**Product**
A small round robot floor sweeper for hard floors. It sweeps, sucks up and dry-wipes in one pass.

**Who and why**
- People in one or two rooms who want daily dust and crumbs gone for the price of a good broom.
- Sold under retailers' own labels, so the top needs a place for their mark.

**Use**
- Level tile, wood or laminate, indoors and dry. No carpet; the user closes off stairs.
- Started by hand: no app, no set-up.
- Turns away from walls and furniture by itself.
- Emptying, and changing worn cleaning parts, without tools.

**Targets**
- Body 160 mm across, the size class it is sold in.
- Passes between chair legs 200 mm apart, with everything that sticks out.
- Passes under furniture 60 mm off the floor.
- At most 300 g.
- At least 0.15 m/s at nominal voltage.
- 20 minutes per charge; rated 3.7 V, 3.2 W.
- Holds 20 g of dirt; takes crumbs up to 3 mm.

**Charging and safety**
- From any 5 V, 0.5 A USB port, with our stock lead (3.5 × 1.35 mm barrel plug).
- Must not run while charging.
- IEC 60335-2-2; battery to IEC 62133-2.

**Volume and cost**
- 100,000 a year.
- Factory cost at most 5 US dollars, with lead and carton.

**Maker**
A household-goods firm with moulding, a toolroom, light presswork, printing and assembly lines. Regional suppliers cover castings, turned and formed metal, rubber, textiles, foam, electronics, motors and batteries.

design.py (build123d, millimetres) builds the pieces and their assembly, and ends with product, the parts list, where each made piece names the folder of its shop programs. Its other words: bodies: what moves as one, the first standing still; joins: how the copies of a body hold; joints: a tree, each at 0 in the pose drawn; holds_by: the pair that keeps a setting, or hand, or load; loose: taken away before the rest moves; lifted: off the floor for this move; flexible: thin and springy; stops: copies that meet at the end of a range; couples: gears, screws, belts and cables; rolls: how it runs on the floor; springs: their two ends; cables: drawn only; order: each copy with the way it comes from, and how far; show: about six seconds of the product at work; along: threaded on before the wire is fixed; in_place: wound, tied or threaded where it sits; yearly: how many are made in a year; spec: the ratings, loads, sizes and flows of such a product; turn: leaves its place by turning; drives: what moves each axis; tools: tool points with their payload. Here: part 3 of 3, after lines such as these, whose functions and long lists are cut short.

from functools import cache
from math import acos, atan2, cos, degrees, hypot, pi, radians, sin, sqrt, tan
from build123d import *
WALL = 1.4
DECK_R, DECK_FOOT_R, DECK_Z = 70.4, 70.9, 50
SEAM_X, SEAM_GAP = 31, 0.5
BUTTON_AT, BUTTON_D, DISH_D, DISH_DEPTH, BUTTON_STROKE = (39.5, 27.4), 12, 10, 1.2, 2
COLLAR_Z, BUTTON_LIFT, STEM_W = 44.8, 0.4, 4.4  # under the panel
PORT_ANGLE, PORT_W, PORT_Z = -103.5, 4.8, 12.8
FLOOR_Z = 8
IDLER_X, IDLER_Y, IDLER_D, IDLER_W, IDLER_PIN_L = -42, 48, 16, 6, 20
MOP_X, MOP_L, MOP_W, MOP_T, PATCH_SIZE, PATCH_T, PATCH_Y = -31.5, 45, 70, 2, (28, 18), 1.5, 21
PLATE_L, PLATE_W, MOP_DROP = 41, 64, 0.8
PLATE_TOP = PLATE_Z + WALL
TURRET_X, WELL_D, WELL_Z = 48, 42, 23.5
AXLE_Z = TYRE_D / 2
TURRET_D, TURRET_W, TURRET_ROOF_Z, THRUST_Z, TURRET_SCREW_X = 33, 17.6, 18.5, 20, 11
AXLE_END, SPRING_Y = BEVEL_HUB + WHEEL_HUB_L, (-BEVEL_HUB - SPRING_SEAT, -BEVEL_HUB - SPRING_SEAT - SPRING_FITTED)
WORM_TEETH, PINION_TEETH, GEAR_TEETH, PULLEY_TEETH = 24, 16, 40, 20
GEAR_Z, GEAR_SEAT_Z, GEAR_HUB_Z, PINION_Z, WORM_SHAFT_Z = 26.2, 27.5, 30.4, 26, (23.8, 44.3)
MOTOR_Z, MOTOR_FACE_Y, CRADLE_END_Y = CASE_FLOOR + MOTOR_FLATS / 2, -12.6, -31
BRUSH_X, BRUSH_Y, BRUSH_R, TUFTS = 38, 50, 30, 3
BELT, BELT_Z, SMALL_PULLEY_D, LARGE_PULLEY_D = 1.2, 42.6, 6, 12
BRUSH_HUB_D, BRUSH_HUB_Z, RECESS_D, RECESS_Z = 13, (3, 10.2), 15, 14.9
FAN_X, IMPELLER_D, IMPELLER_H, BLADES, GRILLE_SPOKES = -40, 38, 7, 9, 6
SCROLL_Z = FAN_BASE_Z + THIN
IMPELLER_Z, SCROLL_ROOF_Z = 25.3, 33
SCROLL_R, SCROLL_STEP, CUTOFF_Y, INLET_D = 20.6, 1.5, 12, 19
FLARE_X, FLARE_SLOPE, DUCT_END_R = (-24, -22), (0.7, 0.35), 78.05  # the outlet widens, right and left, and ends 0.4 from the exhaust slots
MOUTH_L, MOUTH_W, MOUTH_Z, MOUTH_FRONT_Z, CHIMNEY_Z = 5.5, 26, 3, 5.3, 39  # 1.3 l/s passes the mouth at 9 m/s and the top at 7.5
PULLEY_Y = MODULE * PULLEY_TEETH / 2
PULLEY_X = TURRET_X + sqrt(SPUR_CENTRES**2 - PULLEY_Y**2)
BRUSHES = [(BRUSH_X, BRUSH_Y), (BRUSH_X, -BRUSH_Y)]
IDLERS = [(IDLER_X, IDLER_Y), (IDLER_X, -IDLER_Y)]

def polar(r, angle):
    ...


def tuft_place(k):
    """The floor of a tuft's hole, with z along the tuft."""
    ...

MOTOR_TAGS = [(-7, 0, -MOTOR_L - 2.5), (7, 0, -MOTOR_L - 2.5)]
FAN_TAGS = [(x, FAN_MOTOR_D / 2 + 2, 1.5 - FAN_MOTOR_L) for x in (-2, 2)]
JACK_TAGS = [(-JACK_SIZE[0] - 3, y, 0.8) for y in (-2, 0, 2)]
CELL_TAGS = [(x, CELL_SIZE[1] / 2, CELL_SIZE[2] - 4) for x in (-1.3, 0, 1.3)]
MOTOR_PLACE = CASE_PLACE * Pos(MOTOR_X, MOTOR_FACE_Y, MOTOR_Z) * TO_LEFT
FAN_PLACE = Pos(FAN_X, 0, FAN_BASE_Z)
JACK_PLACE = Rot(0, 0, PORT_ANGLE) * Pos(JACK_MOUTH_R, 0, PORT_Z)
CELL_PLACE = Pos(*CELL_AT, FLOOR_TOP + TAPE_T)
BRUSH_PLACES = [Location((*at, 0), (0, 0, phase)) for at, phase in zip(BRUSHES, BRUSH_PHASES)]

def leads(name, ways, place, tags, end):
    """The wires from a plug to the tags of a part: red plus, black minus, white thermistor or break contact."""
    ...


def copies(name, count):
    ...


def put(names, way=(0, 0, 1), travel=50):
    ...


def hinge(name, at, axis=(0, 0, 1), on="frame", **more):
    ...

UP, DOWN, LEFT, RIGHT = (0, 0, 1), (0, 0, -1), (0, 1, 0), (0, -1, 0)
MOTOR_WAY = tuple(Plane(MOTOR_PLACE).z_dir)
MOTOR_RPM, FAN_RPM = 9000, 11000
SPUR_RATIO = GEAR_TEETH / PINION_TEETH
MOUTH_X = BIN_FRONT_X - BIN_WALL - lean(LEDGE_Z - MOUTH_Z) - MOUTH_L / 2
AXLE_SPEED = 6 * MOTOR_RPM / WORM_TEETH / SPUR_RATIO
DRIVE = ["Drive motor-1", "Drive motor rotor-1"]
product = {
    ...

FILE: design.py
    "joints": [
        hinge("turret", (TURRET_X, 0, THRUST_Z)),
        hinge("drive axle", (TURRET_X, 0, AXLE_Z), LEFT, "turret"),
        hinge("slip wheel", (TURRET_X, -AXLE_END, AXLE_Z), LEFT, "drive axle", holds_by=["Clutch spring-1", "Slip wheel-1"]),
        hinge("turret shaft", (TURRET_X, 0, GEAR_Z)),
        hinge("worm gear", (PULLEY_X, -PULLEY_Y, MOTOR_Z)),
        hinge("drive rotor", MOTOR_PLACE.position, MOTOR_WAY),
        hinge("idle pulley", (PULLEY_X, PULLEY_Y, BELT_Z)),
        hinge("left brush", (*BRUSHES[0], RECESS_Z)),
        hinge("right brush", (*BRUSHES[1], RECESS_Z)),
        hinge("fan", (FAN_X, 0, IMPELLER_Z)),
        hinge("left idler", (*IDLERS[0], IDLER_D / 2), LEFT),
        hinge("right idler", (*IDLERS[1], IDLER_D / 2), LEFT),
        {"name": "button", "type": "slide", "on": "frame", "moves": "button", "at": [*BUTTON_AT, DECK_Z], "axis": DOWN, "range": [-BUTTON_LIFT, BUTTON_STROKE], "holds_by": ["Power switch-1", "Switch plunger-1"]},
        {"name": "mop plate", "type": "slide", "on": "frame", "moves": "mop plate", "at": [MOP_X, 0, FLOOR_Z], "axis": UP, "range": [-MOP_DROP, FLOOR_Z - PLATE_TOP], "holds_by": "load", "lifted": True},
        {"name": "mop", "type": "slide", "on": "mop plate", "moves": "mop", "at": [MOP_X, 0, MOP_T], "axis": DOWN, "range": [0, 20], "loose": True},
    ],
    "stops": [{"joint": "button", "at": -BUTTON_LIFT, "between": ["Button cap-1", "Upper body-1"]},
              {"joint": "button", "at": BUTTON_STROKE, "between": ["Switch plunger-1", "Power switch-1"]},
              *[{"joint": "mop plate", "at": at, "between": ["Mop plate-1", "Chassis-1"]} for at in (-MOP_DROP, FLOOR_Z - PLATE_TOP)]],
    # The turret shaft rolls the wheels. When the body is blocked and the clutch slips, the same torque swings the turret clockwise until it can pull away.
    "couples": [
        {"follows": "turret shaft", "drive": "drive axle", "ratio": -1, "between": ["Bevel gear-1", "Bevel gear-2"]},
        {"follows": "worm gear", "drive": "turret shaft", "ratio": -SPUR_RATIO, "between": ["Worm gear-1", "Turret gear-1"]},
        {"follows": "drive rotor", "drive": "worm gear", "ratio": WORM_TEETH, "between": ["Worm-1", "Worm gear-1"]},
        {"follows": "idle pulley", "drive": "worm gear", "ratio": -1, "between": ["Pulley gear-2", "Pulley gear-1"]},
        {"follows": "left brush", "drive": "idle pulley", "between": ["Pulley gear-2", "Brush pulley-1"], "belt": "Belt-1"},
        {"follows": "right brush", "drive": "worm gear", "between": ["Pulley gear-1", "Brush pulley-2"], "belt": "Belt-2"},
    ],
    "springs": [{"copy": "Clutch spring-1", "from": ["slip wheel", [TURRET_X, SPRING_Y[0], AXLE_Z]], "to": ["drive axle", [TURRET_X, SPRING_Y[1], AXLE_Z]]}],
    # The drive motor also turns the turret and both brushes; it is listed once, with what is left for the axle
    "drives": [
        {"joint": "drive axle", "by": DRIVE, "rated": 0.012, "peak": 0.06, "speed": AXLE_SPEED},
        {"joint": "fan", "by": ["Fan motor-1", "Fan motor rotor-1"], "rated": 0.0006, "peak": 0.002, "speed": 6 * FAN_RPM},
    ],
    "tools": [{"on": "Dust bin-1", "at": [MOUTH_X, 0, MOUTH_Z], "payload_kg": 0.02}],
    "rolls": {"along": [1, 0, 0], "driven_by": "drive axle",
              "wheels": [["drive axle", "Tyre-1"], ["slip wheel", "Tyre-2"], ["left idler", "Idler-1"], ["right idler", "Idler-2"]]},
    # Charge rail: 5 V 0.25 A from the jack, through its lead and J4, to the charger, which gives the cell 4.2 V 0.2 A. The charging plug opens the jack's break contact, on J4.3, and so holds the motors off.
    # Cell rail: 3.7 V 0.85 A (1.9 A as both motors start on a full cell) through the cell's lead, BT1 and a resettable 1.1 A fuse to the MOSFET Q1; the thermistor reaches the charger on BT1.3.
    # Motor rail: from Q1, whose gate current of 0.04 mA the switch cuts, and a supervisor too under 3.1 V, through a resettable fuse for each motor:
    # 0.5 A and J2 to the drive motor (0.45 A, 1.1 A stalled), 0.5 A and J3 to the fan motor (0.4 A, 0.8 A stalled). All wires are 26 AWG.
    "cables": [
        *leads("cell", [[(x, 16.8, 41.8), (x, 13, 37), (x, 12.8, 30)] for x in (18, 19.3, 20.6)], CELL_PLACE, CELL_TAGS, RIGHT),
        *leads("drive", [[(36.8, 16.3, 41), (33, 9, 39), (31, 0, 38), (30.5, -25, 33), (31.5, -39.5, 32), (36.6, -43.8, 32.2)],
                         [(38.4, 16, 41), (34.3, 8.5, 39), (32.2, 0, 38), (31.7, -25, 34.5), (34, -38, 35), (42, -44.5, 35), (52, -45.4, 33)]], MOTOR_PLACE, MOTOR_TAGS, MOTOR_WAY),
        *leads("fan", [[(25, 44.3, 41.6), (23, 49.5, 34), (13, 57.5, 18), (0, 59.6, 11.5), (-14, 57.5, 12), (-24, 45, 12.5), (-37, 33, 12.5), (-42, 22, 12.5)],
                       [(27, 44.3, 41.6), (25, 49.5, 33), (13, 56, 17), (0, 58.4, 11.5), (-13.5, 56.3, 12), (-23, 44, 12.5), (-35.5, 33, 12.5), (-38, 22, 12.5)]], FAN_PLACE, FAN_TAGS, RIGHT),
        *leads("charge", [[(26.5, 16.3, 42.8), (26, 0, 37), (26, -30, 32), (19, -48, 20), (9, -57.5, 12), (0, -58.4, 11.5), (-8, -56.5, 12.2), (-15, -56.2, 13.6)],
                          [(28.5, 16.3, 42.8), (27.2, 0, 37), (27.2, -30, 32), (20, -49, 20), (9, -58.7, 12), (0, -59.6, 11.5), (-7, -57.8, 12), (-12.6, -57.4, 13.6)],
                          [(30.5, 16.3, 43), (28.4, 0, 37), (28.4, -30, 32), (21, -50, 21), (9, -59.3, 13.6), (0, -59.3, 13), (-6, -58.6, 13.4), (-10.8, -59, 13.6)]],
               JACK_PLACE, JACK_TAGS, (*polar(1, PORT_ANGLE), 0)),
    ],
    "order": [
        {"group": "axle", "steps": [{"put": ["Axle-1"]}, *[put(name, LEFT, 35) for name in ("Clutch spring-1", "Slip wheel-1", "Bevel gear-2", "Drive wheel-1")],
                                    put("Tyre-1", LEFT, 10), put("Tyre-2", RIGHT, 10)]},
        {"group": "pinion", "steps": [{"put": ["Turret shaft-1"]}, put("Bevel gear-1", DOWN, 8)]},
        {"group": "worm gear", "steps": [{"put": ["Worm gear shaft-1"]}, put("Worm gear-1", DOWN, 15)]},
        {"group": "drive motor", "steps": [{"put": DRIVE}, put("Worm-1", MOTOR_WAY, 12)]},
        {"group": "gear cover", "steps": [{"put": ["Gear cover-1"]}, put("Pulley gear-2"), put("Pulley pin-1")]},
        # The axle goes in last, so that an anvil reaches both shafts while their gears are pressed on. Teeth, bores, thrust ring and clutch are greased; the belts stay dry.
        {"group": "gearbox", "steps": [{"put": ["Gear case-1"]}, put("Turret housing-1", DOWN, 25), put("@pinion", DOWN, 35), put("Turret gear-1"), put("@worm gear"), put("@drive motor"),
                                       put("@gear cover"), put(copies("Cover screw", 3)), put("Pulley gear-1"),
                                       put("@axle", DOWN, 25), put("Turret cap-1", DOWN, 15), put(copies("Turret screw", 2), DOWN, 20)]},
        {"group": "fan", "steps": [{"put": ["Fan base-1"]}, put(["Fan motor-1", "Fan motor rotor-1"], DOWN, 20), put(copies("Motor screw", 2)), put("Impeller-1"), put("Fan housing-1"), put("Air seal-1")]},
        {"group": "board", "steps": [{"put": ["Board-1"]}, put(["Power switch-1", "Switch plunger-1"]), put(["Cell socket-1", "Charge socket-1", *copies("Lead socket", 2)])]},
        {"group": "bin", "steps": [{"put": ["Dust bin-1"]}, put("Filter-1"), put("Bin cover-1")]},
        {"group": "mop plate", "steps": [{"put": ["Mop plate-1"]}, put(copies("Hook patch", 2), DOWN, 10)]},
        {"group": "top", "steps": [{"put": ["Upper body-1"]}, put("Button cap-1", DOWN)]},
        *[{"group": f"brush {n + 1}", "steps": [{"put": [f"Brush hub-{n + 1}"]}, *[put(f"Tuft-{n * TUFTS + k + 1}", Plane(place * tuft_place(k)).z_dir, 6) for k in range(TUFTS)]]}
          for n, place in enumerate(BRUSH_PLACES)],
        *[{"group": f"idler {k}", "steps": [{"put": [f"Idler-{k}"]}, put(f"Idler pin-{k}", LEFT, 20)]} for k in (1, 2)],
        *[{"group": f"brush shaft {k}", "steps": [{"put": [f"Brush shaft-{k}"]}, put(f"Brush bush-{k}")]} for k in (1, 2)],
        {"put": ["Chassis-1"]},
        put("@idler 1", DOWN, 20), put("@idler 2", DOWN, 20), put("Scraper-1", DOWN, 15),
        put("@gearbox"), put(copies("Gearbox screw", 4)),
        put("@fan"), put(copies("Fan screw", 3)),
        put("Charging jack-1"), put("Cell tape-1"), put("Cell-1"),
        put("@board"), put(copies("Board screw", 2)), put(["Charge plug-1", *copies("Lead plug", 2)]), put("Cell plug-1"),
        put(copies("Brush bush", 4)[2:]), put("@brush shaft 1", DOWN), put("@brush shaft 2", DOWN),
        put(copies("Brush pulley", 2)), {"put": copies("Belt", 2), "in_place": "wound"},
        # The case is closed upside down, with the button cap lying in its collar
        put("Bumper band-1"), put("@top"), put(copies("Case screw", 5), DOWN),
        put("Trim disc-1"), put("@bin"),
        {"put": ["Lid-1"], "turn": {"at": [SEAM_X, 0, DECK_Z - WALL], "axis": LEFT, "angle": 8}, "path": [[-6, 0, 1], [0, 0, 30]]},
        put("@brush 1", DOWN, 15), put("@brush 2", DOWN, 15), put("@mop plate", DOWN, 15), put("Mop cloth-1", DOWN, 10),
    ],
    "show": [
        {"move": {"button": BUTTON_STROKE}, "seconds": 0.4},
        {"move": {"button": 1}, "seconds": 0.2},
        {"move": {"drive axle": 1440, "fan": 7200}, "seconds": 2.4, "steady": True},
        {"move": {"turret": -360, "fan": 10800}, "seconds": 1.2, "steady": True},
        {"move": {"drive axle": 2520, "fan": 16200}, "seconds": 1.8, "steady": True},
    ],
    "spec": {
        "size": [160, 160, 52], "grams": 235, "volts": 3.7, "watts": 3.2, "run_hours": 0.33,
        # From the mouth through chimney, screen, filter and impeller to the scroll's outlet at the exhaust slots
        "flows": [{"of": "air", "in": [MOUTH_X, 0, MOUTH_FRONT_Z + 2], "out": [FAN_X + FLARE_X[0] - 6, CUTOFF_Y + 6, SCROLL_Z + 4], "bore": 5}],
    },
}
